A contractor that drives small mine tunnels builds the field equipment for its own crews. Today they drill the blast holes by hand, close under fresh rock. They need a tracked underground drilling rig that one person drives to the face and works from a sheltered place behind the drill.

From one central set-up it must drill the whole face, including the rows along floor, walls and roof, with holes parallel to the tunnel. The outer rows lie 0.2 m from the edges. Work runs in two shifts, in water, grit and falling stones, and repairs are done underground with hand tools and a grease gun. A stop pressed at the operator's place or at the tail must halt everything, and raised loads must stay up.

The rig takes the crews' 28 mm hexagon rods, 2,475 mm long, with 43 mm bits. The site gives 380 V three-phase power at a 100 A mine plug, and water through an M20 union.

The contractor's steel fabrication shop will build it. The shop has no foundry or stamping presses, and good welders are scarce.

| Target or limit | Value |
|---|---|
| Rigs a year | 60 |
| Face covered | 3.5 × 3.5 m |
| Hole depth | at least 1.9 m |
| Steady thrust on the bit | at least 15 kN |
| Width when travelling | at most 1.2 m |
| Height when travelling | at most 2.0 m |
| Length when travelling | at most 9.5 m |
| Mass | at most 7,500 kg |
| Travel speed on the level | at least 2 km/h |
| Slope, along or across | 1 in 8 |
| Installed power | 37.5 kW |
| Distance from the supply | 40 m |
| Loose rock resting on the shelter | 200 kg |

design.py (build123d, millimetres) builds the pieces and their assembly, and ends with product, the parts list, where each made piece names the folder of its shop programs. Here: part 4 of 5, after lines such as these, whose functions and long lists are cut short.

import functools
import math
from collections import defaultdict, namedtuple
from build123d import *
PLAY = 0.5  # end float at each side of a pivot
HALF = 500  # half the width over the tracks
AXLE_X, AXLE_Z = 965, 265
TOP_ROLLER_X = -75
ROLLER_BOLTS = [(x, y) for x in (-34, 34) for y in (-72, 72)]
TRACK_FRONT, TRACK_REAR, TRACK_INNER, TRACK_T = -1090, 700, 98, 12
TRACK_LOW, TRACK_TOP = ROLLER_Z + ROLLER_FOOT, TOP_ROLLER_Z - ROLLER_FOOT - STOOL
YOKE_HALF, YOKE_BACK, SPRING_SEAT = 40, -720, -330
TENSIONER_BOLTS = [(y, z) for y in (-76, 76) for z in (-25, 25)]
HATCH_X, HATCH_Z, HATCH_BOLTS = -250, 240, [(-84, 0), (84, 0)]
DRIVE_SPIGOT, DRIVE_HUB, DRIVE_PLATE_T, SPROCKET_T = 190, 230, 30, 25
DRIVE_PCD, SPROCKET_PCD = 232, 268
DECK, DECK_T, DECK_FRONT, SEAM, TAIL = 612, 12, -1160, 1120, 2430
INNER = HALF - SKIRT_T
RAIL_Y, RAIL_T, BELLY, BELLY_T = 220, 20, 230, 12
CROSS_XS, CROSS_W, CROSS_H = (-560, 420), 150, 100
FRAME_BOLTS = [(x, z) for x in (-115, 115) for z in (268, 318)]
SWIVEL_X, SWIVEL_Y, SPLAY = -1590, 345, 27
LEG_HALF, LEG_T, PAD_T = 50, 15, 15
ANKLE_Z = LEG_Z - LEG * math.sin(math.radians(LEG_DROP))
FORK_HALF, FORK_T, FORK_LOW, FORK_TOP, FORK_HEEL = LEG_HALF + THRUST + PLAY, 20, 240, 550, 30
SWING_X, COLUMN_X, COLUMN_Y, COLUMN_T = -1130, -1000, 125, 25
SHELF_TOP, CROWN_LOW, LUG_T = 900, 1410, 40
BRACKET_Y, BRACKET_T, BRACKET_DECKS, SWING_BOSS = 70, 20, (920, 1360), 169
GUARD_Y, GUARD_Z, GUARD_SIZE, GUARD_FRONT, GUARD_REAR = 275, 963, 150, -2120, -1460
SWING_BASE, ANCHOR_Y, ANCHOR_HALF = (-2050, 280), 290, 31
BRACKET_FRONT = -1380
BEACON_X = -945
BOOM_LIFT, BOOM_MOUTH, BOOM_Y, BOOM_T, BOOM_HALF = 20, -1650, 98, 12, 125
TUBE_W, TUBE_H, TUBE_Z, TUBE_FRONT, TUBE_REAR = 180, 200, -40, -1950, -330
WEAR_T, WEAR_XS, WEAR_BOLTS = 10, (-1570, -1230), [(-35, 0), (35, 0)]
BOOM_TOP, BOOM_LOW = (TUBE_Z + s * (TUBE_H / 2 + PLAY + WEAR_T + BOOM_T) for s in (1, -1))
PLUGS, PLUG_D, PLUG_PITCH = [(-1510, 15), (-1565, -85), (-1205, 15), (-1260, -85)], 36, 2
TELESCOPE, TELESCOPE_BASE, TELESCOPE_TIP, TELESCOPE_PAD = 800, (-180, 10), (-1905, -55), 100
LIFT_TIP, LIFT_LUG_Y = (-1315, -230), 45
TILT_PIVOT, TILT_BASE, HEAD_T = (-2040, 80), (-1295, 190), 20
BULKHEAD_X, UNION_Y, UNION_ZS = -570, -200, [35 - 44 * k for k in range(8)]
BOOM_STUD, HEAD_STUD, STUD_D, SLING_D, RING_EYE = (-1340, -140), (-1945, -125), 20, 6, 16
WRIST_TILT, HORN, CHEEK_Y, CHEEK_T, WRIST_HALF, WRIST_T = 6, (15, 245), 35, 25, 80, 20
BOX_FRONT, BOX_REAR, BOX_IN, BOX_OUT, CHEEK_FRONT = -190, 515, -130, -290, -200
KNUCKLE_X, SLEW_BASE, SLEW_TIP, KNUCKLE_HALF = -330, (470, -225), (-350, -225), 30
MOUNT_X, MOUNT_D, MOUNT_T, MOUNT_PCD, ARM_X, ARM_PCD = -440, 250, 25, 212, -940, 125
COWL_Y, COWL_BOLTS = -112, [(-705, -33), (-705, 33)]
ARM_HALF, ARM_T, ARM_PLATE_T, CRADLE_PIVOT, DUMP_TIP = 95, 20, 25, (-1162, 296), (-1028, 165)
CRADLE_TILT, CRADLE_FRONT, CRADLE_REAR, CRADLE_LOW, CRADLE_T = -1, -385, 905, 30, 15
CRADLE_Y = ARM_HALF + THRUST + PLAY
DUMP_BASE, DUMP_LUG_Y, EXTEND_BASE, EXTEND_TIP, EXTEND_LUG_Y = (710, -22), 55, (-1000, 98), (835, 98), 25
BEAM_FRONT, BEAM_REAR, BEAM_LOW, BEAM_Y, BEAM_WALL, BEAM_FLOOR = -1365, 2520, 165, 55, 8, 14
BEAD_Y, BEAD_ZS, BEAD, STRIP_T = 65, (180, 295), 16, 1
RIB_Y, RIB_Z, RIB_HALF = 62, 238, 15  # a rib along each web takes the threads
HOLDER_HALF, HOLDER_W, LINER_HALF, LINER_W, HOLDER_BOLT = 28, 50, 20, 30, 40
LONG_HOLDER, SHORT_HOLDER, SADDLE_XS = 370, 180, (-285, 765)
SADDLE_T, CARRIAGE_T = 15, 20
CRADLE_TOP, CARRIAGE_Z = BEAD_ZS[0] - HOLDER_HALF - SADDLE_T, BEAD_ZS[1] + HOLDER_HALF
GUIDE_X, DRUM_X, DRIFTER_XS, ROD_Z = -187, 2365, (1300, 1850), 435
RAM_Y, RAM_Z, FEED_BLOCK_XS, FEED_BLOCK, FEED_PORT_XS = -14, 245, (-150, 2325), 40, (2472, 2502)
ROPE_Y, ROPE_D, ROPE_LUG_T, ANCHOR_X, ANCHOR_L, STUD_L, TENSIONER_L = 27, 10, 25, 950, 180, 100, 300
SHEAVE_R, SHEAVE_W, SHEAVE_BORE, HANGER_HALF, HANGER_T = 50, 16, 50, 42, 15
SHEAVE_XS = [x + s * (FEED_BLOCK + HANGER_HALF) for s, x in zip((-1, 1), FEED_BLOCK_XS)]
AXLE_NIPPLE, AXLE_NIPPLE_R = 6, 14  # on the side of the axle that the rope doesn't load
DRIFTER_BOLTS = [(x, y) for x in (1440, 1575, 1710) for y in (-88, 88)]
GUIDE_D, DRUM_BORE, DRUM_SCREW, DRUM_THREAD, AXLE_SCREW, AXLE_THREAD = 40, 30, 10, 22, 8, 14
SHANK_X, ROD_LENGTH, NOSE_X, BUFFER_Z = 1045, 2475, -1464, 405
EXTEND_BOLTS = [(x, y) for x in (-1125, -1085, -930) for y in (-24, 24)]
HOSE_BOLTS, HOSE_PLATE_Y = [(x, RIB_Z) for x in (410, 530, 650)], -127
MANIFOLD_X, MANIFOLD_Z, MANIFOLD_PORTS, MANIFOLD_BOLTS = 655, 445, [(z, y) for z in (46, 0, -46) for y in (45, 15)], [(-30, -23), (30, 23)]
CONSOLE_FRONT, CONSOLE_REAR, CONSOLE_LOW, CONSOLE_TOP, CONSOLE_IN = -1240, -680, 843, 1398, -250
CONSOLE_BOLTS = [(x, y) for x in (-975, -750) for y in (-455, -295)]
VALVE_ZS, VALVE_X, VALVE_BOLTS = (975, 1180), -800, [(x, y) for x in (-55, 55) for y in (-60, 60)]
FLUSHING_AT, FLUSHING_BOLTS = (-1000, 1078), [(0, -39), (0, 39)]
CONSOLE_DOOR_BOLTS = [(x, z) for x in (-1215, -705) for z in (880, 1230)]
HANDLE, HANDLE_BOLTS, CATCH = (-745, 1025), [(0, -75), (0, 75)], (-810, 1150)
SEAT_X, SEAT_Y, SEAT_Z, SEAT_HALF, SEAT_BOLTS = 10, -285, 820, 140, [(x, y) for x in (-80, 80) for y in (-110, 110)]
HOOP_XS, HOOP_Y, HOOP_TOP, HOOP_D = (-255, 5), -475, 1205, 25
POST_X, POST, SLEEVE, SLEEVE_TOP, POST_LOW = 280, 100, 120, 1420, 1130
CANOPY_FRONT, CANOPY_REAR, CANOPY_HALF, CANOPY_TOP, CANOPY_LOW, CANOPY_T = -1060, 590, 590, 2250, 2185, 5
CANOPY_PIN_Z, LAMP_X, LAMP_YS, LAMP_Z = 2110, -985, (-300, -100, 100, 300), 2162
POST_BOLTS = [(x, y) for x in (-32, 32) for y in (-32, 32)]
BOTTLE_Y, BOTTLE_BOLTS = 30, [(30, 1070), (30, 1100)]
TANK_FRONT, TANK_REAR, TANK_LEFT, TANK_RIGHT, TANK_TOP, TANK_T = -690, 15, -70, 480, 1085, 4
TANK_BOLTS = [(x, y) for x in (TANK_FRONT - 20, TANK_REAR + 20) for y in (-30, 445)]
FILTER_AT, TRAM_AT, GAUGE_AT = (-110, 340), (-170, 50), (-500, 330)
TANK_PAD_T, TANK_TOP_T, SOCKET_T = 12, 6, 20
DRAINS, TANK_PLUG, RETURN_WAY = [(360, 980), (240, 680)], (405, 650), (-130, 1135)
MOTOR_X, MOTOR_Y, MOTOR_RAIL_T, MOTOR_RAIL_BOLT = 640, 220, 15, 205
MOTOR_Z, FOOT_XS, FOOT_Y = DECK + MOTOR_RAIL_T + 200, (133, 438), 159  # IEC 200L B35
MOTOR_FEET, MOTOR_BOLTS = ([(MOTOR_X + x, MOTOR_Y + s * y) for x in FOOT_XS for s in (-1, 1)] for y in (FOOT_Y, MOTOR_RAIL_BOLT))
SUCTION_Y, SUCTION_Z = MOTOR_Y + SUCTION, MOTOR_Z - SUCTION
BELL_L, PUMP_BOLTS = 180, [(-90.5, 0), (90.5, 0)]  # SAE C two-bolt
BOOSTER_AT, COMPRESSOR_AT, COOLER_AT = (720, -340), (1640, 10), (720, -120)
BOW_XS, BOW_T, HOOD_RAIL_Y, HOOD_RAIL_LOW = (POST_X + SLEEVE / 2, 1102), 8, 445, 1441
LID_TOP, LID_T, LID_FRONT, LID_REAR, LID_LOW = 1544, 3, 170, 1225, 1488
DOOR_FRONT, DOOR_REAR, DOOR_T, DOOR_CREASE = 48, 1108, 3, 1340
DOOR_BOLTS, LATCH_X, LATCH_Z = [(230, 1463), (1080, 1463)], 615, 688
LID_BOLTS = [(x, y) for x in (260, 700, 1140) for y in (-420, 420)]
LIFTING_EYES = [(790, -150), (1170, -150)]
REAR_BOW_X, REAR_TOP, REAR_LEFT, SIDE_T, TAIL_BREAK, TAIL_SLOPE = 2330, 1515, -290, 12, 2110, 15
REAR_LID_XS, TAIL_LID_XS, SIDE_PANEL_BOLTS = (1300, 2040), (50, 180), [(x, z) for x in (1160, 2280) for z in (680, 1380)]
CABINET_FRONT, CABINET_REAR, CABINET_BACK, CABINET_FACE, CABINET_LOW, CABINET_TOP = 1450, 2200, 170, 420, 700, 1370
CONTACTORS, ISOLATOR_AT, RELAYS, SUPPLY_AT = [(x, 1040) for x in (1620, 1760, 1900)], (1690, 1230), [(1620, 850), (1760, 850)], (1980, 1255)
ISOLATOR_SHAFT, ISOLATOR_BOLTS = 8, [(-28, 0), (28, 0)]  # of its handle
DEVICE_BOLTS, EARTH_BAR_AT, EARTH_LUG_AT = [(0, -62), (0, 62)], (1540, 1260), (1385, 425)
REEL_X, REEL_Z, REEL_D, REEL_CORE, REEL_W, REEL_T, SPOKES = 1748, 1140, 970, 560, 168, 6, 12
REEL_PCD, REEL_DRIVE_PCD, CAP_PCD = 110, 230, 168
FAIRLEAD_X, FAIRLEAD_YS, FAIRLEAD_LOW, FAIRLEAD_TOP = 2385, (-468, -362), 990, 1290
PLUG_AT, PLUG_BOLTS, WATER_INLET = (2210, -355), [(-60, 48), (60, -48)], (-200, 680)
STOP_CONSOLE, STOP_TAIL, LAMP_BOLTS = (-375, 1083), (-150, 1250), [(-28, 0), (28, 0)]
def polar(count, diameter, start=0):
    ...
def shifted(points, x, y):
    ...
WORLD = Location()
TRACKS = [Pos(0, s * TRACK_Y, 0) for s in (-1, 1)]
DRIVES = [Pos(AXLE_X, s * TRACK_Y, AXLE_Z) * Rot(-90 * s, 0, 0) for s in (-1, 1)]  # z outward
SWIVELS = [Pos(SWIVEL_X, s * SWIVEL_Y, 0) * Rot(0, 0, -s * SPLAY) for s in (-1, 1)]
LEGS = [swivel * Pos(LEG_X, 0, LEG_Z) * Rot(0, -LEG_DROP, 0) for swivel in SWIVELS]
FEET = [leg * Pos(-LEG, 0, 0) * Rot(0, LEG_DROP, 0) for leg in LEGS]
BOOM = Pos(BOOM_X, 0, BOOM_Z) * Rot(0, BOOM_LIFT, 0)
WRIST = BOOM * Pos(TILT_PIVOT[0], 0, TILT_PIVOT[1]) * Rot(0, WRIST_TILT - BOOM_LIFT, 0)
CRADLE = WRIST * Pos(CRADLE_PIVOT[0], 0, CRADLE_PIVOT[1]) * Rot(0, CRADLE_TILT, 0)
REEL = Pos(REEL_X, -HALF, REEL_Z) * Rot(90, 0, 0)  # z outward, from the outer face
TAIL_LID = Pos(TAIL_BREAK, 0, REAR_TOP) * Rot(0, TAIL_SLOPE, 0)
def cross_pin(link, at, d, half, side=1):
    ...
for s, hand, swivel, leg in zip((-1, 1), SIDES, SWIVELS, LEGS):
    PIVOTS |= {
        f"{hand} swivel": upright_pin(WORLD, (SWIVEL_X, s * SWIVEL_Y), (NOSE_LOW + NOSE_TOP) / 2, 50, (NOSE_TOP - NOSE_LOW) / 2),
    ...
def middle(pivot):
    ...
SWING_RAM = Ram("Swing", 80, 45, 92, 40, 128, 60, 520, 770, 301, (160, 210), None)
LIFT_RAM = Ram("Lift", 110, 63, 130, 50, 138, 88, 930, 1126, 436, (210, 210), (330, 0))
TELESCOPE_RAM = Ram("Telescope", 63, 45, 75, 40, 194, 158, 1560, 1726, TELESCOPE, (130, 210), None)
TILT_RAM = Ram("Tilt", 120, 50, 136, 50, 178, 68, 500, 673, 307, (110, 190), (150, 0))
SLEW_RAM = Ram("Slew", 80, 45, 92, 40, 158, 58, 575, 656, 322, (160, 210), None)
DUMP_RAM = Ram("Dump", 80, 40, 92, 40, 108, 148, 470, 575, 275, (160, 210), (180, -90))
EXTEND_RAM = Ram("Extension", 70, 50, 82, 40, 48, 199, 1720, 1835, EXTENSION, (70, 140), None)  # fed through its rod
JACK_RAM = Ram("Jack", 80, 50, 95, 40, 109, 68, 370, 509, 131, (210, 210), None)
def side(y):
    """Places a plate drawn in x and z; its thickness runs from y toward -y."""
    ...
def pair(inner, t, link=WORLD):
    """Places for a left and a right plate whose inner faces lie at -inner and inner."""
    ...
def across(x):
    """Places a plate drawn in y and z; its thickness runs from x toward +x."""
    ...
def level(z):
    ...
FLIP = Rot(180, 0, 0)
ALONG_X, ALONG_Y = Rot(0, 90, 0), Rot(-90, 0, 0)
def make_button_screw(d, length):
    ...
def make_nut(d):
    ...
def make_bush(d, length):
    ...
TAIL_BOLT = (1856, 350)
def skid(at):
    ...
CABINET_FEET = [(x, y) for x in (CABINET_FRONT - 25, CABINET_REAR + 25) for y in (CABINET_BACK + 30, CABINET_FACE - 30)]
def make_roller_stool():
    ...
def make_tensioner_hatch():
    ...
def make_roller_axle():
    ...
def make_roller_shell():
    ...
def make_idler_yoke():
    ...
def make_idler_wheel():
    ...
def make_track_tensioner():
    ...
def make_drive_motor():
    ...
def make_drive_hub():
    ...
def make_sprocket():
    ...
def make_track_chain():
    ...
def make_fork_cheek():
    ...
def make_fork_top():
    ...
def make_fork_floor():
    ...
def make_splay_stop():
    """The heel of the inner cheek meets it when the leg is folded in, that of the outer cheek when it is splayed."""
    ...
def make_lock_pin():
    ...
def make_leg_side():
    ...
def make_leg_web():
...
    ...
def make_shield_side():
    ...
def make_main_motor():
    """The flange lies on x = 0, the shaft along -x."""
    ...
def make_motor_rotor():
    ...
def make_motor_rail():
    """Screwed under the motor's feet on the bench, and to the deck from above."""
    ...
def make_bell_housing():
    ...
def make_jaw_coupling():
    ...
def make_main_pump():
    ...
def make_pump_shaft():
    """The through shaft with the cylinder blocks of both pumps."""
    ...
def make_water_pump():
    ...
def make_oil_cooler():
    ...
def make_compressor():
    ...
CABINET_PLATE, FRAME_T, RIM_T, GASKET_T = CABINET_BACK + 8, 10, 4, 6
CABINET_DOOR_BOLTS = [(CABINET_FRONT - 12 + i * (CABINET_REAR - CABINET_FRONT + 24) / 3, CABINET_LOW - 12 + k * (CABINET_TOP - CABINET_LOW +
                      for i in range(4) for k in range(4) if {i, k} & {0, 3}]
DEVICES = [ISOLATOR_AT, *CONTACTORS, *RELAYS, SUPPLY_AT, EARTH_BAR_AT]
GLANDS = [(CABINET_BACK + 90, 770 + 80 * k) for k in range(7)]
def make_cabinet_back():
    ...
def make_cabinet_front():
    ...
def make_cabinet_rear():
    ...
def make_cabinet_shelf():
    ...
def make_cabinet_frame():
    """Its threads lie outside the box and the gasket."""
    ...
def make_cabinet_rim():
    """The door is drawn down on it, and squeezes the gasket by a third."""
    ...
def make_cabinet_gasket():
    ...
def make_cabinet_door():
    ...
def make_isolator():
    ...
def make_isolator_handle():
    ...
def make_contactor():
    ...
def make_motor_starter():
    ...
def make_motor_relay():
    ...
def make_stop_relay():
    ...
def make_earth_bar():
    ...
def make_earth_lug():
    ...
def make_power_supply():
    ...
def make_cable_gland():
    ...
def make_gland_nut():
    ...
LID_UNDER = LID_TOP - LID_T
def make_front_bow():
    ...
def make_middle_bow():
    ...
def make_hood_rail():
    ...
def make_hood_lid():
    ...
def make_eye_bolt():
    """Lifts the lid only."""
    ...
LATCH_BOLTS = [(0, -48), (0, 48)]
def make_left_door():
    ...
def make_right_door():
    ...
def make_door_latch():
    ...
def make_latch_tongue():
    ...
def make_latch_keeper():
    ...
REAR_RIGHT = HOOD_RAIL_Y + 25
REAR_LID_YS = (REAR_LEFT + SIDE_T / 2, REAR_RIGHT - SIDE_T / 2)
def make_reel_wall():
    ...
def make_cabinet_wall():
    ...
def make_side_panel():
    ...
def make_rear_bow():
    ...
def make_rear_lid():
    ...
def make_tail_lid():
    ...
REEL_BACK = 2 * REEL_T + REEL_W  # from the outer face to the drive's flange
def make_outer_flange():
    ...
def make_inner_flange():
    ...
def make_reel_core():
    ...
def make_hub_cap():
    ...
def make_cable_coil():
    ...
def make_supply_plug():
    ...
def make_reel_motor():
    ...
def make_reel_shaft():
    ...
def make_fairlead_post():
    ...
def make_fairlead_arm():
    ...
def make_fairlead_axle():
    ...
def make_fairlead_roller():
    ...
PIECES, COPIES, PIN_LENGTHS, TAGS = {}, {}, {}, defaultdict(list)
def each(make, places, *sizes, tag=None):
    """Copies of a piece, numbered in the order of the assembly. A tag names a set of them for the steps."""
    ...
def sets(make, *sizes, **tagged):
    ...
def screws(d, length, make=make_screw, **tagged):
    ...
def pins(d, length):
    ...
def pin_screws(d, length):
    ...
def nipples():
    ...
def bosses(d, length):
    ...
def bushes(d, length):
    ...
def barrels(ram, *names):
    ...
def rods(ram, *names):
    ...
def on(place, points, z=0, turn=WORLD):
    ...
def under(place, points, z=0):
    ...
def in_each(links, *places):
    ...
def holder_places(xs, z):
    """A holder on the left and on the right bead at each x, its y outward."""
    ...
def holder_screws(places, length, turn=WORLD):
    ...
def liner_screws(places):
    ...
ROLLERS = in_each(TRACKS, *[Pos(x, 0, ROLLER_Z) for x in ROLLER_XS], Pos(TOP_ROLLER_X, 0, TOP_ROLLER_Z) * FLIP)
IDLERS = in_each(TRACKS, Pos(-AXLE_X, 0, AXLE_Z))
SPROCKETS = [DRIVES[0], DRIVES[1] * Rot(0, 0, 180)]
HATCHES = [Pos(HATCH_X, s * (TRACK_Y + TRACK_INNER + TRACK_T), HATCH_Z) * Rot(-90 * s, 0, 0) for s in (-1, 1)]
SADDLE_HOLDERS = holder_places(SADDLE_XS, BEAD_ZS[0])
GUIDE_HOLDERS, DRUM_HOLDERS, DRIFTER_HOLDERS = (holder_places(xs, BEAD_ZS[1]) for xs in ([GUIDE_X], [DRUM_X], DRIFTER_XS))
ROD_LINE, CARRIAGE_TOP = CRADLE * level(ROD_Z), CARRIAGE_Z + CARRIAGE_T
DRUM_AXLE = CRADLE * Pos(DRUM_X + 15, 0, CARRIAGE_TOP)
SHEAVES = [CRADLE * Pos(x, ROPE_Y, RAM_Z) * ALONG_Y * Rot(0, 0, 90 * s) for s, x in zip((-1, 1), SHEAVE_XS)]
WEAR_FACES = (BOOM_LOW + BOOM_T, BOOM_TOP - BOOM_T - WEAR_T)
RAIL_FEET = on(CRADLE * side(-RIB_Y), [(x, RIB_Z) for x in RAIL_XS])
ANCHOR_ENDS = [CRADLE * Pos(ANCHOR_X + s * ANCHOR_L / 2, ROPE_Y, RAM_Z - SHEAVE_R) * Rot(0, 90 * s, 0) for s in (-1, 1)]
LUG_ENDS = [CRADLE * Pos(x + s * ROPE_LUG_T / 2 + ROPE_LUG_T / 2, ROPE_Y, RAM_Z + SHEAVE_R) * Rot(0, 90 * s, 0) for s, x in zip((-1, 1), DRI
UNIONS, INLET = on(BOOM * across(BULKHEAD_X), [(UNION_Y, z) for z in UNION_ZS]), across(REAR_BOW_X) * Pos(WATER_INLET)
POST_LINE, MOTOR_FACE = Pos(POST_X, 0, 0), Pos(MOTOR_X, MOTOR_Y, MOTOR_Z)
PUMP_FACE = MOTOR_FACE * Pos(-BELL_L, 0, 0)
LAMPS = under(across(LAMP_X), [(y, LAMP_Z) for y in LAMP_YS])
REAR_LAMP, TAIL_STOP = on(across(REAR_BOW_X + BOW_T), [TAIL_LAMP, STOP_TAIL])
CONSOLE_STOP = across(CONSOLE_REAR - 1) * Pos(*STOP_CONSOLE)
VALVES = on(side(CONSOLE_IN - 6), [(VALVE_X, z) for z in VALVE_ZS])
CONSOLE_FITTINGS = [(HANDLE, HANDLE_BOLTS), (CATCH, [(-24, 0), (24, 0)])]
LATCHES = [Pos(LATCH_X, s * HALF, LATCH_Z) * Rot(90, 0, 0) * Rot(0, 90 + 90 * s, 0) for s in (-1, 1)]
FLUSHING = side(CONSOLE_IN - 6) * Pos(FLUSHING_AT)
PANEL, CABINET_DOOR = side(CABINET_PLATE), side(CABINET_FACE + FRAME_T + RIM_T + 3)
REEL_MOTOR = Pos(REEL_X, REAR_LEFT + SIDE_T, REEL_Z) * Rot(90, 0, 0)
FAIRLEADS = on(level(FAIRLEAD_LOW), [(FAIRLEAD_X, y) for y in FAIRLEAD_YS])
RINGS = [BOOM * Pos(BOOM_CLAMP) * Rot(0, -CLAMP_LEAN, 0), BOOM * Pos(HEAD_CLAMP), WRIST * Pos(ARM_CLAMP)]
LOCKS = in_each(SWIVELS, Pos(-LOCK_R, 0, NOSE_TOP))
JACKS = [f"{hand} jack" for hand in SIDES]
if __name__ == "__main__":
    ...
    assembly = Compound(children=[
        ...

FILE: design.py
        *each(make_roller_stool, in_each(TRACKS, *[Pos(TOP_ROLLER_X, y, TRACK_TOP) for x, y in ROLLER_BOLTS if x > 0])),  # Roller stool
        *each(make_tensioner_hatch, HATCHES),  # Tensioner hatch
        *each(make_roller_axle, ROLLERS),  # Roller axle
        *each(make_roller_shell, ROLLERS),  # Roller shell
        *each(make_idler_yoke, IDLERS),  # Idler yoke
        *each(make_idler_wheel, IDLERS),  # Idler wheel
        *each(make_track_tensioner, in_each(TRACKS, Pos(YOKE_BACK, 0, AXLE_Z))),  # Track tensioner
        *each(make_drive_motor, DRIVES),  # Drive motor
        *each(make_drive_hub, DRIVES),  # Drive hub
        *each(make_sprocket, SPROCKETS),  # Sprocket
        *each(make_track_chain, in_each(TRACKS, level(AXLE_Z))),  # Track chain
        *each(make_fork_cheek, in_each(SWIVELS, *pair(FORK_HALF, FORK_T))),  # Fork cheek
        *each(make_fork_top, in_each(SWIVELS, level(FORK_TOP - FORK_T))),  # Fork top
        *each(make_fork_floor, in_each(SWIVELS, level(FORK_LOW))),  # Fork floor
        *each(make_splay_stop, [Pos(SWIVEL_X, s * SWIVEL_Y, (FORK_LOW + FORK_TOP - s * FORK_T) / 2) * Rot(90 - 90 * s, 0, 0) for s in (-1, 1)]),  # Splay stop
        *each(make_lock_pin, LOCKS),  # Lock pin

        *each(make_leg_side, in_each(LEGS, *pair(LEG_HALF - LEG_T, LEG_T))),  # Leg side
        *each(make_leg_web, in_each(LEGS, level(-38), level(28))),  # Leg web
        *each(make_foot_pad, in_each(FEET, level(-ANKLE_Z))),  # Foot pad
        *each(make_foot_lug, in_each(FEET, *pair(LEG_HALF - 2 * LEG_T - PLAY, LEG_T))),  # Foot lug
        *barrels(JACK_RAM, *JACKS),  # Jack barrel
        *rods(JACK_RAM, *JACKS),  # Jack rod
        *each(make_column_side, pair(COLUMN_Y, COLUMN_T)),  # Column side
        *each(make_column_web, [across(COLUMN_X), across(-905)]),  # Column web
        *each(make_column_shelf, [level(SHELF_TOP - LUG_T)]),  # Column shelf
        *each(make_column_crown, [level(CROWN_LOW)]),  # Column crown
        *each(make_swing_anchor, [level(GUARD_Z - ANCHOR_HALF - 20), level(GUARD_Z + ANCHOR_HALF)]),  # Swing anchor
        *each(make_bracket_side, pair(BRACKET_Y, BRACKET_T)),  # Bracket side
        *each(make_bracket_deck, [Pos(SWING_X, 0, z) for z in BRACKET_DECKS]),  # Bracket deck
        *each(make_bracket_web, [across(SWING_X - 125)]),  # Bracket web
        *each(make_bracket_front, [across(BRACKET_FRONT)]),  # Bracket front
        *each(make_guard_arm, [level(GUARD_Z - 48), level(GUARD_Z + 48)]),  # Guard arm
        *each(make_swing_guard, [Pos(0, GUARD_Y, GUARD_Z)]),  # Swing guard
        *each(make_guard_cap, on(across(GUARD_FRONT - 6), [(GUARD_Y, GUARD_Z)])),  # Guard cap
        *barrels(SWING_RAM, "swing"),  # Swing barrel
        *rods(SWING_RAM, "swing"),  # Swing rod
        *each(make_boom_side, pair(BOOM_Y, BOOM_T, BOOM)),  # Boom side
        *each(make_telescope_pad, [place * Pos(TELESCOPE_BASE) for place in pair(BOOM_Y, BOOM_T, BOOM)]),  # Telescope pad
        *each(make_foot_eye, [middle("boom") * turn * level(BOOM_HALF) for turn in (WORLD, FLIP)]),  # Foot eye
        *each(make_boom_top, [BOOM * level(BOOM_TOP - BOOM_T)]),  # Boom top
        *each(make_boom_bottom, [BOOM * level(BOOM_LOW)]),  # Boom bottom
        *each(make_boom_collar, [BOOM * across(BOOM_MOUTH)]),  # Boom collar
        *each(make_lift_lug, pair(LIFT_LUG_Y, 20, BOOM)),  # Lift lug
        *each(make_wear_pad, [BOOM * Pos(x, 0, z) for z in WEAR_FACES for x in WEAR_XS]),  # Wear pad
        *each(make_guide_plug, [cross_pin(BOOM, at, PLUG_D, BOOM_Y + BOOM_T, s).place for s in (-1, 1) for at in PLUGS]),  # Guide plug
        *each(make_hose_bulkhead, [BOOM * across(BULKHEAD_X)]),  # Hose bulkhead
        *sets(make_hose_union, boom_unions=in_each(UNIONS, level(15)), inlet_union=[INLET * level(BOW_T)], drain_unions=on(across(TANK_REAR), DRAINS, SOCKET_T)),  # Hose union
        *sets(make_nut, 20, boom_union_nuts=in_each(UNIONS, FLIP), inlet_nut=[INLET * FLIP]),  # Nut M20
        *each(make_hanger_stud, on(BOOM * side(-BOOM_Y - BOOM_T), [BOOM_STUD, HEAD_STUD])),  # Hanger stud
        *each(make_stud_cap, on(BOOM * side(UNION_Y - 5), [HEAD_STUD])),  # Stud cap
        *each(make_boom_hanger, [BOOM * side(UNION_Y + 5)]),  # Boom hanger
        *each(make_hose_ring, RINGS),  # Hose ring
        *each(make_ring_lug, [RINGS[1] * across(-5)]),  # Ring lug
        *each(make_ring_sling, [BOOM * Pos(0, UNION_Y, 0)]),  # Ring sling
        *barrels(LIFT_RAM, "lift"),  # Lift barrel
        *rods(LIFT_RAM, "lift"),  # Lift rod
        *each(make_inner_boom, [BOOM * level(TUBE_Z)]),  # Inner boom
        *each(make_head_plate, pair(TUBE_W / 2, HEAD_T, BOOM)),  # Head plate
        *each(make_head_tie, [BOOM * level(108)]),  # Head tie
        *barrels(TELESCOPE_RAM, "telescope"),  # Telescope barrel
        *rods(TELESCOPE_RAM, "telescope"),  # Telescope rod
        *barrels(TILT_RAM, "tilt"),  # Tilt barrel
        *rods(TILT_RAM, "tilt"),  # Tilt rod
        *each(make_wrist_cheek, pair(CHEEK_Y, CHEEK_T, WRIST)),  # Wrist cheek
        *each(make_wrist_web, [WRIST * across(CHEEK_FRONT)]),  # Wrist web
        *each(make_wrist_plate, [WRIST * level(-WRIST_HALF - WRIST_T), WRIST * level(WRIST_HALF)]),  # Wrist plate
        *each(make_box_front, [WRIST * side(BOX_OUT + 10)]),  # Box front
        *each(make_box_back, [WRIST * side(BOX_IN)]),  # Box back
        *barrels(SLEW_RAM, "slew"),  # Slew barrel
        *rods(SLEW_RAM, "slew"),  # Slew rod
        *each(make_knuckle_arm, [WRIST * level(-KNUCKLE_HALF - 20), WRIST * level(KNUCKLE_HALF)]),  # Knuckle arm
        *each(make_roll_mount, [WRIST * across(MOUNT_X)]),  # Roll mount
        *each(make_roll_housing, [WRIST]),  # Roll housing
        *each(make_roll_shaft, [WRIST]),  # Roll shaft
        *each(make_roll_cowl, [WRIST]),  # Roll cowl
        *each(make_arm_plate, [WRIST * across(ARM_X - ARM_PLATE_T)]),  # Arm plate
        *each(make_arm_cheek, pair(ARM_HALF - ARM_T, ARM_T, WRIST)),  # Arm cheek
        *each(make_arm_shell, [WRIST]),  # Arm shell
        *each(make_arm_web, [WRIST * Pos(-1140, 0, 165) * Rot(0, 50, 0)]),  # Arm web
        *each(make_arm_hanger, [WRIST * side(6)]),  # Arm hanger
        *barrels(DUMP_RAM, "dump"),  # Dump barrel
        *rods(DUMP_RAM, "dump"),  # Dump rod
        *each(make_cradle_side, pair(CRADLE_Y, CRADLE_T, CRADLE)),  # Cradle side
        *each(make_cradle_doubler, pair(CRADLE_Y + CRADLE_T, 10, CRADLE)),  # Cradle doubler
        *each(make_cradle_floor, [CRADLE * level(CRADLE_LOW)]),  # Cradle floor
        *each(make_cradle_tie, [CRADLE * level(CRADLE_LOW)]),  # Cradle tie
        *each(make_dump_lug, pair(DUMP_LUG_Y, 20, CRADLE)),  # Dump lug
        *each(make_saddle, in_each(SADDLE_HOLDERS, Pos(0, HOLDER_BOLT, -HOLDER_HALF - SADDLE_T))),  # Saddle
        *each(make_saddle_rib, [CRADLE * Pos(x, s * (CRADLE_Y + CRADLE_T), CRADLE_TOP) * Rot(0, 0, 90 - 90 * s) * across(-5) for x in (-335, -205, 640, 735) for s in (-1, 1)]),  # Saddle rib
        *each(make_holder, SADDLE_HOLDERS, LONG_HOLDER),  # Holder 370
        *each(make_liner, SADDLE_HOLDERS, LONG_HOLDER),  # Liner 370
        *barrels(EXTEND_RAM, "extension"),  # Extension barrel
        *rods(EXTEND_RAM, "extension"),  # Extension rod
        *each(make_feed_beam, [CRADLE]),  # Feed beam
        *each(make_wear_strip, [place for z in BEAD_ZS for place in holder_places([BEAM_REAR - (k + 0.5) * STRIP_LENGTH for k in range(3)], z)]),  # Wear strip
        *each(make_front_plate, [CRADLE * across(BEAM_FRONT - 20)]),  # Front plate
        *each(make_nose_cheek, pair(78, 10, CRADLE)),  # Nose cheek
        *each(make_nose_plate, [CRADLE * across(NOSE_X)]),  # Nose plate
        *each(make_nose_buffer, [CRADLE * across(NOSE_X) * Pos(0, BUFFER_Z) * Rot(0, 180, 0)]),  # Nose buffer
        *each(make_rear_plate, [CRADLE * across(BEAM_REAR)]),  # Rear plate
        *each(make_rear_guard, [CRADLE]),  # Rear guard
        *each(make_extension_foot, [CRADLE * level(BEAM_LOW - 12)]),  # Extension foot
        *each(make_extension_lug, pair(EXTEND_LUG_Y, 15, CRADLE)),  # Extension lug
        *each(make_feed_barrel, [CRADLE]),  # Feed barrel
        *each(make_feed_rod, [CRADLE]),  # Feed rod
        *each(make_guide_carriage, [CRADLE * level(CARRIAGE_Z)]),  # Guide carriage
        *each(make_guide_post, [CRADLE * across(GUIDE_X - 85)]),  # Guide post
        *each(make_drum_carriage, [CRADLE * level(CARRIAGE_Z)]),  # Drum carriage
        *each(make_drum_axle, [DRUM_AXLE]),  # Drum axle
        *each(make_hose_drum, [DRUM_AXLE * level(55)]),  # Hose drum
        *each(make_drum_washer, [DRUM_AXLE * level(205)]),  # Drum washer
        *each(make_sheave_hanger, on(CRADLE * side(ROPE_Y - SHEAVE_W / 2 - PLAY), [(x, RAM_Z) for x in SHEAVE_XS])),  # Sheave hanger
        *each(make_sheave, SHEAVES),  # Sheave
        *each(make_sheave_axle, SHEAVES),  # Sheave axle
        *each(make_flush_nipple, in_each(SHEAVES, Pos(0, AXLE_NIPPLE_R, SHEAVE_W / 2 + PLAY))),  # Flush nipple
        *each(make_sheave_washer, in_each(SHEAVES, level(SHEAVE_W / 2 + PLAY))),  # Sheave washer
        *each(make_rope_anchor, [CRADLE * Pos(ANCHOR_X, ROPE_Y, BEAM_LOW + BEAM_FLOOR)]),  # Rope anchor
        *each(make_drifter_carriage, [CRADLE * level(CARRIAGE_Z)]),  # Drifter carriage
        *each(make_rope_lug, [CRADLE * Pos(x, 0, 0) for x in DRIFTER_XS]),  # Rope lug
        *sets(make_rope_stud, anchor_studs=ANCHOR_ENDS, lug_stud=LUG_ENDS[:1]),  # Rope stud
        *each(make_rope_tensioner, LUG_ENDS[1:]),  # Rope tensioner
        *each(make_holder, GUIDE_HOLDERS + DRUM_HOLDERS + DRIFTER_HOLDERS, SHORT_HOLDER),  # Holder 180
        *each(make_liner, GUIDE_HOLDERS + DRUM_HOLDERS + DRIFTER_HOLDERS, SHORT_HOLDER),  # Liner 180
        *each(make_drifter_body, [ROD_LINE]),  # Drifter body
        *each(make_impact_piston, [ROD_LINE]),  # Impact piston
        *each(make_drifter_shank, [ROD_LINE]),  # Drifter shank
        *each(make_rod_coupling, [ROD_LINE * Pos(SHANK_X, 0, 0)]),  # Rod coupling
        *each(make_drill_rod, [ROD_LINE * Pos(SHANK_X, 0, 0)]),  # Drill rod
        *each(make_drill_bit, [ROD_LINE * Pos(SHANK_X - ROD_LENGTH, 0, 0)]),  # Drill bit
        *each(make_hose_spacer, on(CRADLE * side(-RIB_Y), [(0, RIB_Z)])),  # Hose spacer
        *each(make_hose_plate, [CRADLE * side(HOSE_PLATE_Y)]),  # Hose plate
        *each(make_hose_manifold, on(CRADLE * side(HOSE_PLATE_Y - 10), [(MANIFOLD_X, MANIFOLD_Z)])),  # Hose manifold
        *each(make_rail_foot, RAIL_FEET),  # Rail foot
        *each(make_feed_rail, [RAIL_FEET[0] * level(6)]),  # Feed rail
        *each(make_base_side, [side(6 - INNER), side(CONSOLE_IN)]),  # Base side
        *each(make_base_grille, [across(BASE_FRONT), across(BASE_REAR - 6)]),  # Base grille
        *each(make_base_top, [level(CONSOLE_LOW - 10)]),  # Base top
        *each(make_console_floor, [level(CONSOLE_LOW)]),  # Console floor
        *each(make_console_wall, [side(CONSOLE_IN + 4)]),  # Console wall
        *each(make_console_roof, [WORLD]),  # Console roof
        *each(make_console_stile, on(side(CONSOLE_OUT + 8), [(x, 0) for x, z in CONSOLE_DOOR_BOLTS if z < 1000])),  # Console stile
        *each(make_console_door, [side(CONSOLE_OUT)]),  # Console door
        *each(make_door_handle, on(side(-HALF), [HANDLE])),  # Door handle
        *each(make_console_lever, on(side(-HALF), [CATCH])),  # Console lever
        *each(make_valve_bank, VALVES),  # Valve bank
        *each(make_flushing_valve, [FLUSHING]),  # Flushing valve
        *each(make_control_station, [CONSOLE_STOP]),  # Control station
        *each(make_stop_button, [TAIL_STOP]),  # Stop button
        *each(make_seat_box, [WORLD]),  # Seat box
        *each(make_seat_side, pair(SEAT_HALF, 4, Pos(0, SEAT_Y, 0))),  # Seat side
        *each(make_seat, [Pos(SEAT_X, SEAT_Y, SEAT_Z)]),  # Seat
        *each(make_hoop_foot, [Pos(x, HOOP_Y, DECK) for x in HOOP_XS]),  # Hoop foot
        *each(make_seat_hoop, [Pos(HOOP_XS[0], HOOP_Y, DECK + 8)]),  # Seat hoop
        *each(make_extinguisher, [Pos(POST_X - SLEEVE / 2, BOTTLE_Y, 0)]),  # Extinguisher
        *each(make_beacon, [Pos(BEACON_X, 0, CROWN_LOW + LUG_T)]),  # Beacon
        *each(make_post_sleeve, [POST_LINE]),  # Post sleeve
        *each(make_canopy_post, [POST_LINE]),  # Canopy post
        *each(make_canopy_barrel, [POST_LINE]),  # Canopy barrel
        *each(make_canopy_rod, [POST_LINE]),  # Canopy rod
        *each(make_canopy_roof, [WORLD]),  # Canopy roof
        *each(make_canopy_beam, [Pos(0, s * (POST / 2 + 30), CANOPY_LOW + 30) for s in (-1, 1)]),  # Canopy beam
        *each(make_canopy_rib, [Pos(x, 0, 0) * Rot(0, 0, turn) * across(-3) for x in (-600, -160, POST_X) for turn in (0, 180)]),  # Canopy rib
        *each(make_canopy_back, [across(CANOPY_REAR - 16)]),  # Canopy back
        *each(make_lamp_bar, [across(LAMP_X)]),  # Lamp bar
        *each(make_canopy_cheek, pair(POST / 2, 12, POST_LINE)),  # Canopy cheek
        *each(make_lamp_body, LAMPS + [REAR_LAMP]),  # Lamp body
        *each(make_lamp_lens, LAMPS + [REAR_LAMP]),  # Lamp lens
        *each(make_tank_floor, [level(DECK)]),  # Tank floor
        *each(make_tank_side, [side(TANK_LEFT + TANK_T), side(TANK_RIGHT)]),  # Tank side
        *each(make_tank_front, [across(TANK_FRONT)]),  # Tank front
        *each(make_tank_back, [across(TANK_REAR - TANK_T)]),  # Tank back
        *each(make_suction_stub, [Pos(TANK_REAR, SUCTION_Y, SUCTION_Z)]),  # Suction stub
        *each(make_tank_socket, on(across(TANK_REAR), [*DRAINS, TANK_PLUG])),  # Tank socket
        *each(make_drain_plug, on(across(TANK_REAR), [TANK_PLUG], SOCKET_T)),  # Drain plug
        *each(make_tank_top, [level(TANK_EAVES)]),  # Tank top
        *each(make_tank_pad, [level(TANK_TOP - TANK_PAD_T)]),  # Tank pad
        *each(make_return_filter, on(level(TANK_TOP), [FILTER_AT])),  # Return filter
        *each(make_tank_breather, on(level(TANK_TOP), [GAUGE_AT])),  # Tank breather
        *each(make_tramming_valve, on(level(TANK_TOP), [TRAM_AT])),  # Tramming valve
        *each(make_filter_shield, [WORLD]),  # Filter shield
        *each(make_shield_side, [side(SHIELD_YS[0] + 3)]),  # Shield side
        *each(make_main_motor, [MOTOR_FACE]),  # Main motor
        *each(make_motor_rotor, [MOTOR_FACE]),  # Motor rotor
        *each(make_motor_rail, [Pos(MOTOR_X + x, MOTOR_Y, DECK) for x in FOOT_XS]),  # Motor rail
        *each(make_nut, on(level(DECK + MOTOR_RAIL_T + 24), MOTOR_FEET), 16),  # Nut M16
        *each(make_jaw_coupling, [MOTOR_FACE]),  # Jaw coupling
        *each(make_bell_housing, [MOTOR_FACE]),  # Bell housing
        *each(make_main_pump, [PUMP_FACE]),  # Main pump
        *each(make_pump_shaft, [PUMP_FACE]),  # Pump shaft
        *each(make_water_pump, on(level(DECK), [BOOSTER_AT])),  # Water pump
        *each(make_oil_cooler, on(level(DECK), [COOLER_AT])),  # Oil cooler
        *each(make_compressor, on(level(DECK), [COMPRESSOR_AT])),  # Compressor
        *each(make_cabinet_back, [PANEL]),  # Cabinet back
        *each(make_cabinet_front, [WORLD]),  # Cabinet front
        *each(make_cabinet_rear, [WORLD]),  # Cabinet rear
        *each(make_cabinet_shelf, [level(CABINET_LOW), level(CABINET_TOP - 4)]),  # Cabinet shelf
        *each(make_cabinet_frame, [side(CABINET_FACE + FRAME_T)]),  # Cabinet frame
        *each(make_cabinet_rim, [side(CABINET_FACE + FRAME_T + RIM_T)]),  # Cabinet rim
        *each(make_cabinet_gasket, [side(CABINET_FACE + FRAME_T + GASKET_T)]),  # Cabinet gasket
        *each(make_cabinet_door, [CABINET_DOOR]),  # Cabinet door
        *each(make_isolator, under(PANEL, [ISOLATOR_AT])),  # Isolator
        *each(make_isolator_handle, under(CABINET_DOOR, [ISOLATOR_AT])),  # Isolator handle
        *each(make_contactor, under(PANEL, CONTACTORS[:1])),  # Contactor
        *each(make_motor_starter, under(PANEL, CONTACTORS[1:])),  # Motor starter
        *each(make_motor_relay, under(PANEL, RELAYS[:1])),  # Motor relay
        *each(make_stop_relay, under(PANEL, RELAYS[1:])),  # Stop relay
        *each(make_earth_bar, under(PANEL, [EARTH_BAR_AT])),  # Earth bar
        *each(make_earth_lug, on(level(DECK), [EARTH_LUG_AT])),  # Earth lug
        *each(make_power_supply, under(PANEL, [SUPPLY_AT])),  # Power supply
        *each(make_cable_gland, under(across(CABINET_FRONT), GLANDS)),  # Cable gland
        *each(make_gland_nut, on(across(CABINET_FRONT), GLANDS, 4)),  # Gland nut
        *each(make_front_bow, [across(BOW_XS[0])]),  # Front bow
        *each(make_middle_bow, [across(BOW_XS[1])]),  # Middle bow
        *each(make_hood_rail, [Pos(0, s * (HOOD_RAIL_Y - 25), HOOD_RAIL_LOW + 50) for s in (-1, 1)]),  # Hood rail
        *each(make_hood_lid, [WORLD]),  # Hood lid
        *each(make_eye_bolt, on(level(LID_TOP), LIFTING_EYES)),  # Eye bolt
        *each(make_nut, under(level(LID_UNDER), LIFTING_EYES), 12),  # Nut M12
        *each(make_left_door, [WORLD]),  # Left door
        *each(make_right_door, [WORLD]),  # Right door
        *each(make_door_latch, LATCHES),  # Door latch
        *each(make_latch_tongue, in_each(LATCHES, level(-35))),  # Latch tongue
        *each(make_latch_keeper, pair(HALF - 30, 8)),  # Latch keeper
        *each(make_reel_wall, [side(REAR_LEFT + SIDE_T)]),  # Reel wall
        *each(make_cabinet_wall, [side(REAR_RIGHT)]),  # Cabinet wall
        *each(make_side_panel, [side(REAR_RIGHT + 3)]),  # Side panel
        *each(make_rear_bow, [across(REAR_BOW_X)]),  # Rear bow
        *each(make_rear_lid, [WORLD]),  # Rear lid
        *each(make_tail_lid, [TAIL_LID]),  # Tail lid
        *each(make_outer_flange, [REEL * level(-REEL_T)]),  # Outer flange
        *each(make_inner_flange, [REEL * level(-REEL_BACK)]),  # Inner flange
        *each(make_reel_core, [REEL * level(REEL_T - REEL_BACK)]),  # Reel core
        *each(make_cable_coil, [REEL * level(REEL_T - REEL_BACK)]),  # Cable coil
        *each(make_hub_cap, [REEL]),  # Hub cap
        *each(make_supply_plug, on(level(DECK), [PLUG_AT])),  # Supply plug
        *each(make_reel_motor, [REEL_MOTOR]),  # Reel motor
        *each(make_reel_shaft, [REEL_MOTOR]),  # Reel shaft
        *each(make_fairlead_post, [side(-INNER)]),  # Fairlead post
        *each(make_fairlead_arm, [level(FAIRLEAD_LOW - 12), level(FAIRLEAD_TOP)]),  # Fairlead arm
        *each(make_fairlead_axle, FAIRLEADS),  # Fairlead axle
        *each(make_fairlead_roller, FAIRLEADS),  # Fairlead roller
        *pins(60, 220),  # Pin 60x220
        *pins(60, 250),  # Pin 60x250
        *pins(50, 120),  # Pin 50x120
        *pins(50, 130),  # Pin 50x130
        *pins(50, 180),  # Pin 50x180
        *pins(50, 200),  # Pin 50x200
        *pins(50, 220),  # Pin 50x220
        *pins(50, 390),  # Pin 50x390
        *pins(40, 80),  # Pin 40x80
        *pins(40, 100),  # Pin 40x100
        *pins(40, 150),  # Pin 40x150
        *pins(40, 190),  # Pin 40x190
        *pins(40, 200),  # Pin 40x200
        *pins(40, 220),  # Pin 40x220
        *pins(40, 230),  # Pin 40x230
        *pins(30, 120),  # Pin 30x120
        *nipples(),  # Grease nipple
        *bosses(60, 169),  # Boss 60x169
        *bosses(60, 180),  # Boss 60x180
        *bosses(60, 190),  # Boss 60x190
        *bosses(50, 149),  # Boss 50x149
        *bosses(50, 329),  # Boss 50x329
        *bosses(40, 100),  # Boss 40x100
        *bushes(60, 60),  # Bush 60x60
        *bushes(50, 50),  # Bush 50x50
        *bushes(40, 40),  # Bush 40x40
        *each(make_bush, [ROD_LINE * Pos(x, 0, 0) * ALONG_X for x in (BEAM_FRONT, GUIDE_X - 65)], GUIDE_D, 20),  # Bush 40x20
        *pin_screws(10, 25),  # Screw M10x25
        *pin_screws(8, 16),  # Screw M8x16
        *screws(20, 40, **{f"{end} frame": [cross_pin(WORLD, at, 20, -RAIL_Y, s).place for s in (1, -1) for at in shifted(FRAME_BOLTS, x, 0)] for end, x in zip(("front", "rear"), CROSS_XS)}),  # Screw M20x40
        *screws(16, 55, motor_foot=under(level(DECK), MOTOR_FEET)),  # Screw M16x55

        *screws(16, 50, drive=in_each(DRIVES, *under(level(-TRACK_INNER), polar(8, DRIVE_PCD, 22.5)))),  # Screw M16x50
        *screws(16, 45, drifter=on(CRADLE, DRIFTER_BOLTS, CARRIAGE_TOP + 25), arm=under(WRIST * across(ARM_X - ARM_PLATE_T), polar(8, ARM_PCD, 22.5)), feed_rod=on(CRADLE * across(BEAM_REAR + 20), [(RAM_Y, RAM_Z)])),  # Screw M16x45
        *screws(16, 40, pump=under(PUMP_FACE * across(-20), PUMP_BOLTS)),  # Screw M16x40
        *screws(16, 35, bell=under(MOTOR_FACE * across(-18), polar(4, 350, 45))),  # Screw M16x35
        *screws(16, 30, earth=[cross_pin(WORLD, TAIL_BOLT, 16, HALF, s).place for s in (-1, 1)]),  # Screw M16x30
        *screws(12, 45, sprocket=in_each(DRIVES, *on(level(SPROCKET_T / 2), polar(12, SPROCKET_PCD))), actuator=on(WRIST * across(MOUNT_X + MOUNT_T), polar(10, MOUNT_PCD))),  # Screw M12x45
        *screws(12, 35, roller=in_each(ROLLERS, *under(WORLD, ROLLER_BOLTS)), yoke=in_each(TRACKS, *on(across(YOKE_BACK + 15), shifted(TENSIONER_BOLTS, 0, AXLE_Z))),
                tensioner=in_each(TRACKS, *on(across(SPRING_SEAT + 20), [(y, AXLE_Z) for y in (-45, 45)])), anchor=under(CRADLE, ANCHOR_BOLTS, BEAM_LOW),
                feed_block=on(CRADLE, [p for x in FEED_BLOCK_XS for p in shifted(FEED_BLOCK_BOLTS, x, 0)], CARRIAGE_TOP)),  # Screw M12x35
        *screws(12, 25, extension_foot=under(CRADLE, EXTEND_BOLTS, BEAM_LOW - 12), reel_drive=under(REEL_MOTOR, polar(6, REEL_DRIVE_PCD), -13)),  # Screw M12x25
        *screws(12, 20, tank=on(level(TANK_FLOOR), TANK_BOLTS), reel=on(REEL, polar(6, REEL_PCD), REEL_T - REEL_BACK)),  # Screw M12x20
        *screws(10, 90, hose_plate=on(CRADLE * side(HOSE_PLATE_Y - 10), HOSE_BOLTS)),  # Screw M10x90
        *screws(10, 70, saddle=holder_screws(SADDLE_HOLDERS, LONG_HOLDER), guide_holder=holder_screws(GUIDE_HOLDERS + DRUM_HOLDERS, SHORT_HOLDER, FLIP),
                drifter_holder=holder_screws(DRIFTER_HOLDERS, SHORT_HOLDER, FLIP)),  # Screw M10x70
        *screws(10, 45, front_plate=under(CRADLE * across(BEAM_FRONT - 20), BEAD_PORTS), rear_plate=on(CRADLE * across(BEAM_REAR + 20), BEAD_PORTS)),  # Screw M10x45
        *screws(10, 30, post=under(POST_LINE, POST_BOLTS, BELLY)),  # Screw M10x30
        *screws(10, 25, left_motor=on(level(DECK + MOTOR_RAIL_T), MOTOR_BOLTS[::2]), right_motor=on(level(DECK + MOTOR_RAIL_T), MOTOR_BOLTS[1::2]),
                tank_top=on(level(TANK_TOP + 15), shifted(FILTER_BOLTS, *FILTER_AT) + shifted(VALVE_BOLTS, *TRAM_AT)),
                valve=in_each(VALVES, *on(level(15), VALVE_BOLTS)), fairlead=in_each(FAIRLEADS, FLIP * level(12), level(FAIRLEAD_TOP - FAIRLEAD_LOW + 12))),  # Screw M10x25
        *screws(10, 20, water_pump=on(level(DECK + 10), skid(BOOSTER_AT)),
                oil_cooler=on(level(DECK + 10), skid(COOLER_AT)), compressor=on(level(DECK + 10), skid(COMPRESSOR_AT)),
                buffer=under(CRADLE * across(NOSE_X - 10), BUFFER_BOLTS), drum=[DRUM_AXLE * level(210)]),  # Screw M10x20
        *screws(10, 16, hatch=in_each(HATCHES, *on(level(5), HATCH_BOLTS)), console=on(level(CONSOLE_FLOOR), CONSOLE_BOLTS), cabinet=on(level(DECK + 4), CABINET_FEET + [EARTH_LUG_AT])),  # Screw M10x16
        *screws(8, 70, manifold=on(CRADLE * side(HOSE_PLATE_Y - 70), shifted(MANIFOLD_BOLTS, MANIFOLD_X, MANIFOLD_Z))),  # Screw M8x70
        *screws(8, 20, pad=[BOOM * Pos(x + u, v, z) * turn for z, turn in ((BOOM_LOW, FLIP), (BOOM_TOP, WORLD)) for x in WEAR_XS for u, v in WEAR_BOLTS],
                rail=on(CRADLE * side(-RIB_Y - 6), RAIL_BOLTS), flushing=on(FLUSHING, FLUSHING_BOLTS, 10)),  # Screw M8x20
        *screws(8, 16, seat=under(Pos(SEAT_X, SEAT_Y, SEAT_Z - 4), SEAT_BOLTS), beacon=on(Pos(BEACON_X, 0, CROWN_LOW + LUG_T + 6), [(0, -42), (0, 42)]),
                breather=on(level(TANK_TOP + 6), shifted(GAUGE_BOLTS, *GAUGE_AT)), plug=on(level(DECK + 8), shifted(PLUG_BOLTS, *PLUG_AT))),  # Screw M8x16
        *screws(5, 30, saddle_liner=liner_screws(SADDLE_HOLDERS), guide_liner=liner_screws(GUIDE_HOLDERS + DRUM_HOLDERS), drifter_liner=liner_screws(DRIFTER_HOLDERS)),  # Screw M5x30
        *screws(6, 20, tail=in_each([REAR_LAMP, TAIL_STOP], *under(level(-BOW_T), LAMP_BOLTS))),  # Screw M6x20
        *screws(6, 16, lamp=in_each(LAMPS, *under(level(-6), LAMP_BOLTS)), station=under(CONSOLE_STOP, LAMP_BOLTS, -CONSOLE_T), cabinet_door=under(CABINET_DOOR, CABINET_DOOR_BOLTS),
                device=under(PANEL, [p for at in DEVICES for p in shifted(DEVICE_BOLTS, *at)], -8),
                handle=under(side(CONSOLE_OUT), [p for at, bolts in CONSOLE_FITTINGS for p in shifted(bolts, *at)])),  # Screw M6x16
        *screws(8, 12, make_button_screw, lid=on(level(LID_TOP), LID_BOLTS), door=[cross_pin(WORLD, at, 8, HOOD_RAIL_Y + DOOR_T, s).place for s in (-1, 1) for at in DOOR_BOLTS],
                panel=under(side(REAR_RIGHT + 3), SIDE_PANEL_BOLTS), cowl=on(WRIST * side(COWL_Y - 3), COWL_BOLTS), shield=on(level(TANK_TOP + 3), SHIELD_BOLTS),
                bottle=under(across(POST_X - SLEEVE / 2 - 4), BOTTLE_BOLTS), **{f"sheave {k}": [place * level(SHEAVE_W / 2 + PLAY + 3)] for k, place in enumerate(SHEAVES, 1)}),  # Button screw M8x12
        *screws(6, 12, make_button_screw, tongue=in_each(LATCHES, level(-35) * FLIP)),  # Button screw M6x12
        *screws(6, 10, make_button_screw, console_door=on(side(-HALF), CONSOLE_DOOR_BOLTS), latch=in_each(LATCHES, *under(level(-DOOR_T), LATCH_BOLTS)), cap=on(REEL, polar(3, CAP_PCD), 4),
                isolator=on(CABINET_DOOR, shifted(ISOLATOR_BOLTS, *ISOLATOR_AT), 3),
                rear_lid=on(level(REAR_TOP), [(x, y) for x in REAR_LID_XS for y in REAR_LID_YS]) + on(TAIL_LID, [(x, y) for x in TAIL_LID_XS for y in REAR_LID_YS])),  # Button screw M6x10
    ])

    # ------------------------------------------------------------ Order of assembly, bodies and joins
    BODIES, JOINS = defaultdict(list), []
    UP, DOWN, FRONT, BACK, LEFT, RIGHT = (0, 0, 1), (0, 0, -1), (-1, 0, 0), (1, 0, 0), (0, -1, 0), (0, 1, 0)
    OUT, IN = "away from the link's middle plane", "toward it"

    @functools.cache
    def extent(copy):
        return COPIES[copy][1].bounding_box(optimal=False)

    def touch(a, b):
        p, q = extent(a), extent(b)
        near = all(u - 1 < y and x - 1 < v for u, v, x, y in zip(p.min, p.max, q.min, q.max))
        return near and COPIES[a][1].distance_to(COPIES[b][1]) < 0.3

    def point(link, *at):
        return [round(v, 3) for v in (link * Pos(*at)).position]

    def heading(link, way):
        return [round(v, 6) for v in (link * Pos(way)).position - link.position]

    class Bench:
        """Where one group is built. Ways are in the link's own directions; hand is -1 or 1 to take only the left or right copies."""

        def __init__(self, name, body=None, link=WORLD, hand=0):
            self.name, self.body, self.link, self.hand, self.steps, self.copies = name, body or name, link, hand, [], []

        def find(self, names):
            return [copy for name in names.split(", ") for copy in TAGS[name] if extent(copy).center().Y * self.hand >= 0]

        def way(self, copy, way):
            if way in (OUT, IN):
                outside = (extent(copy).center() - self.link.position).dot(Vector(heading(self.link, RIGHT))) > 0
                way = RIGHT if outside == (way == OUT) else LEFT
            return heading(self.link, way) if way else heading(COPIES[copy][0], UP)

        def add(self, names, copies, way, travel, joins, **words):
            for kind, others in joins.items():
                JOINS.extend([a, b, kind] for a in copies for b in self.find(others) if b in self.copies and touch(a, b))
            travel = travel or round(max(sum(abs(w) * s for w, s in zip(way, extent(copy).size)) for copy in copies) + 10)
            self.steps.append({"put": names, **({"from": way, "travel": travel} if not words.keys() & {"path", "in_place"} else {}), **words})
            self.copies += copies

        def put(self, names, way=None, travel=None, body=None, **joins):
            """Puts the copies in one by one; without a way, each comes along its own z."""
            for copy in self.find(names):
                BODIES[body or self.body].append(copy)
                self.add([copy], [copy], self.way(copy, way), travel, joins)

        def screw(self, *tags, body=None, travel=None, **words):
            for tag in tags:
                sets = defaultdict(list)
                for copy in self.find(f"{tag} screws"):
                    sets[tuple(self.way(copy, None))].append(copy)
                for way, copies in sets.items():
                    BODIES[body or self.body] += copies
                    self.add(copies, copies, list(way), travel, {}, **words)

        def unit(self, parts, way=None, travel=None, **words):
            """Puts in the parts of one bought unit, given as {copies: body}."""
            copies = [copy for names in parts for copy in self.find(names)]
            for names, body in parts.items():
                BODIES[body] += self.find(names)
            self.add(copies, copies, self.way(copies[0], way), travel, {}, **words)

        def ram(self, name, way, travel=None, **words):
            self.unit({f"{name} barrel": f"{name} barrel", f"{name} rod": f"{name} rod"}, way, travel, **words)

        def pin(self, *names, body=None, spare=20):
            for name in names:
                pin = Bench(f"{name} pin", body or self.body)
                pin.put(f"{name} pin, {name} nipple")
                self.steps.append({"group": pin.name, "steps": pin.steps})
                self.add([f"@{pin.name}"], pin.copies, pin.way(pin.copies[0], None), PIN_LENGTHS[name] + spare, {})
                self.screw(f"{name} pin", body=body)

        def bush(self, *names):
            for name in names:
                self.put(f"{name} bushes", press=f"{name} boss")

        def fit(self, group, way, travel=None, path=None, **joins):
            self.steps.append({"group": group.name, "steps": group.steps})
            self.add([f"@{group.name}"], group.copies, heading(self.link, way), travel, joins, **({"path": [heading(self.link, move) for move in path]} if path else {}))

    # Welds are MAG fillets, and butt welds ground flush round the telescope pads. Each weldment is line-bored and painted before anything is fitted to it.
    # The steps below weld and fit group by group, and leave boring and painting to each piece's own route
    # Screws are class 10.9 and are set with thread locker.
    rig = Bench("carrier")
    rig.put("Belly plate")
    rig.put("Hull rail", OUT, weld="Belly plate")
    rig.put("Cross beam", LEFT, weld="Hull rail")
    rig.put("Column bearer", UP, weld="Hull rail")
    rig.put("Front wall", FRONT, weld="Hull rail")
    rig.put("Splay stop", FRONT, weld="Front wall")
    rig.put("Nose floor", DOWN, weld="Front wall")
    rig.put("Nose deck", weld="Front wall, Hull rail")
    rig.put("Rear wall", BACK, weld="Hull rail")
    rig.put("Tail rail", BACK, weld="Rear wall")
    rig.put("Tail wall", BACK, weld="Tail rail")
    rig.put("Post sleeve", weld="Belly plate")
    rig.put("Deck", UP, 850, weld="Hull rail, Column bearer, Post sleeve")
    rig.put("Tail deck", weld="Tail rail, Rear wall, Tail wall")
    rig.put("Front skirt", OUT, weld="Deck, Nose deck, Nose floor, Front wall")
    rig.put("Tail skirt", OUT, weld="Tail deck, Rear wall, Tail wall")
    rig.put("Earth boss", IN, weld="Tail skirt")
    rig.put("Lashing pad, Step strip", OUT, weld="Front skirt")
    column = Bench("column", "carrier")
    column.put("Column web", UP)
    column.put("Column side", OUT, weld="Column web")
    column.put("Column shelf", FRONT, weld="Column side, Column web")
    column.put("Column crown", weld="Column side, Column web")
    column.put("Swing anchor", RIGHT, weld="Column side")
    rig.fit(column, UP, weld="Deck")
    rig.put("Base side", UP, weld="Deck")
    rig.put("Base grille", UP, weld="Base side")
    rig.put("Base top", weld="Base side")
    rig.put("Seat box, Seat side", UP, weld="Deck, Seat box")
    rig.put("Hoop foot", weld="Deck")
    rig.put("Seat hoop", weld="Hoop foot")
    rig.put("Front bow, Middle bow", UP, weld="Deck, Post sleeve")
    rig.put("Hood rail", weld="Front bow, Middle bow")
    rig.put("Latch keeper", UP, weld="Deck")
    rig.put("Reel wall, Cabinet wall", OUT, weld="Tail deck")
    rig.put("Rear bow", BACK, weld="Tail deck, Reel wall, Cabinet wall")
    rig.put("Fairlead arm", LEFT, weld="Reel wall, Rear bow")
    rig.put("Fairlead post", LEFT, weld="Tail skirt, Fairlead arm")
    rig.screw("earth")
    motor = Bench("motor set", "carrier")
    motor.unit({"Main motor": "carrier", "Motor rotor": "main shaft"})
    motor.put("Motor rail", DOWN)
    motor.screw("motor foot")
    motor.put("Nut M16")
    motor.put("Jaw coupling", FRONT, body="main shaft", press="Motor rotor")
    motor.put("Bell housing", FRONT)
    motor.screw("bell")
    rig.fit(motor, BACK, path=[(0, 0, 20), (800, 0, 0), (0, 0, 1000)])
    rig.screw("left motor", travel=1000)
    rig.screw("right motor", path=[(0, 0, 60), (0, 200, 0)])
    rig.unit({"Main pump": "carrier", "Pump shaft": "main shaft"}, path=[(-400, 0, 0), (0, 0, 900)])
    rig.screw("pump")
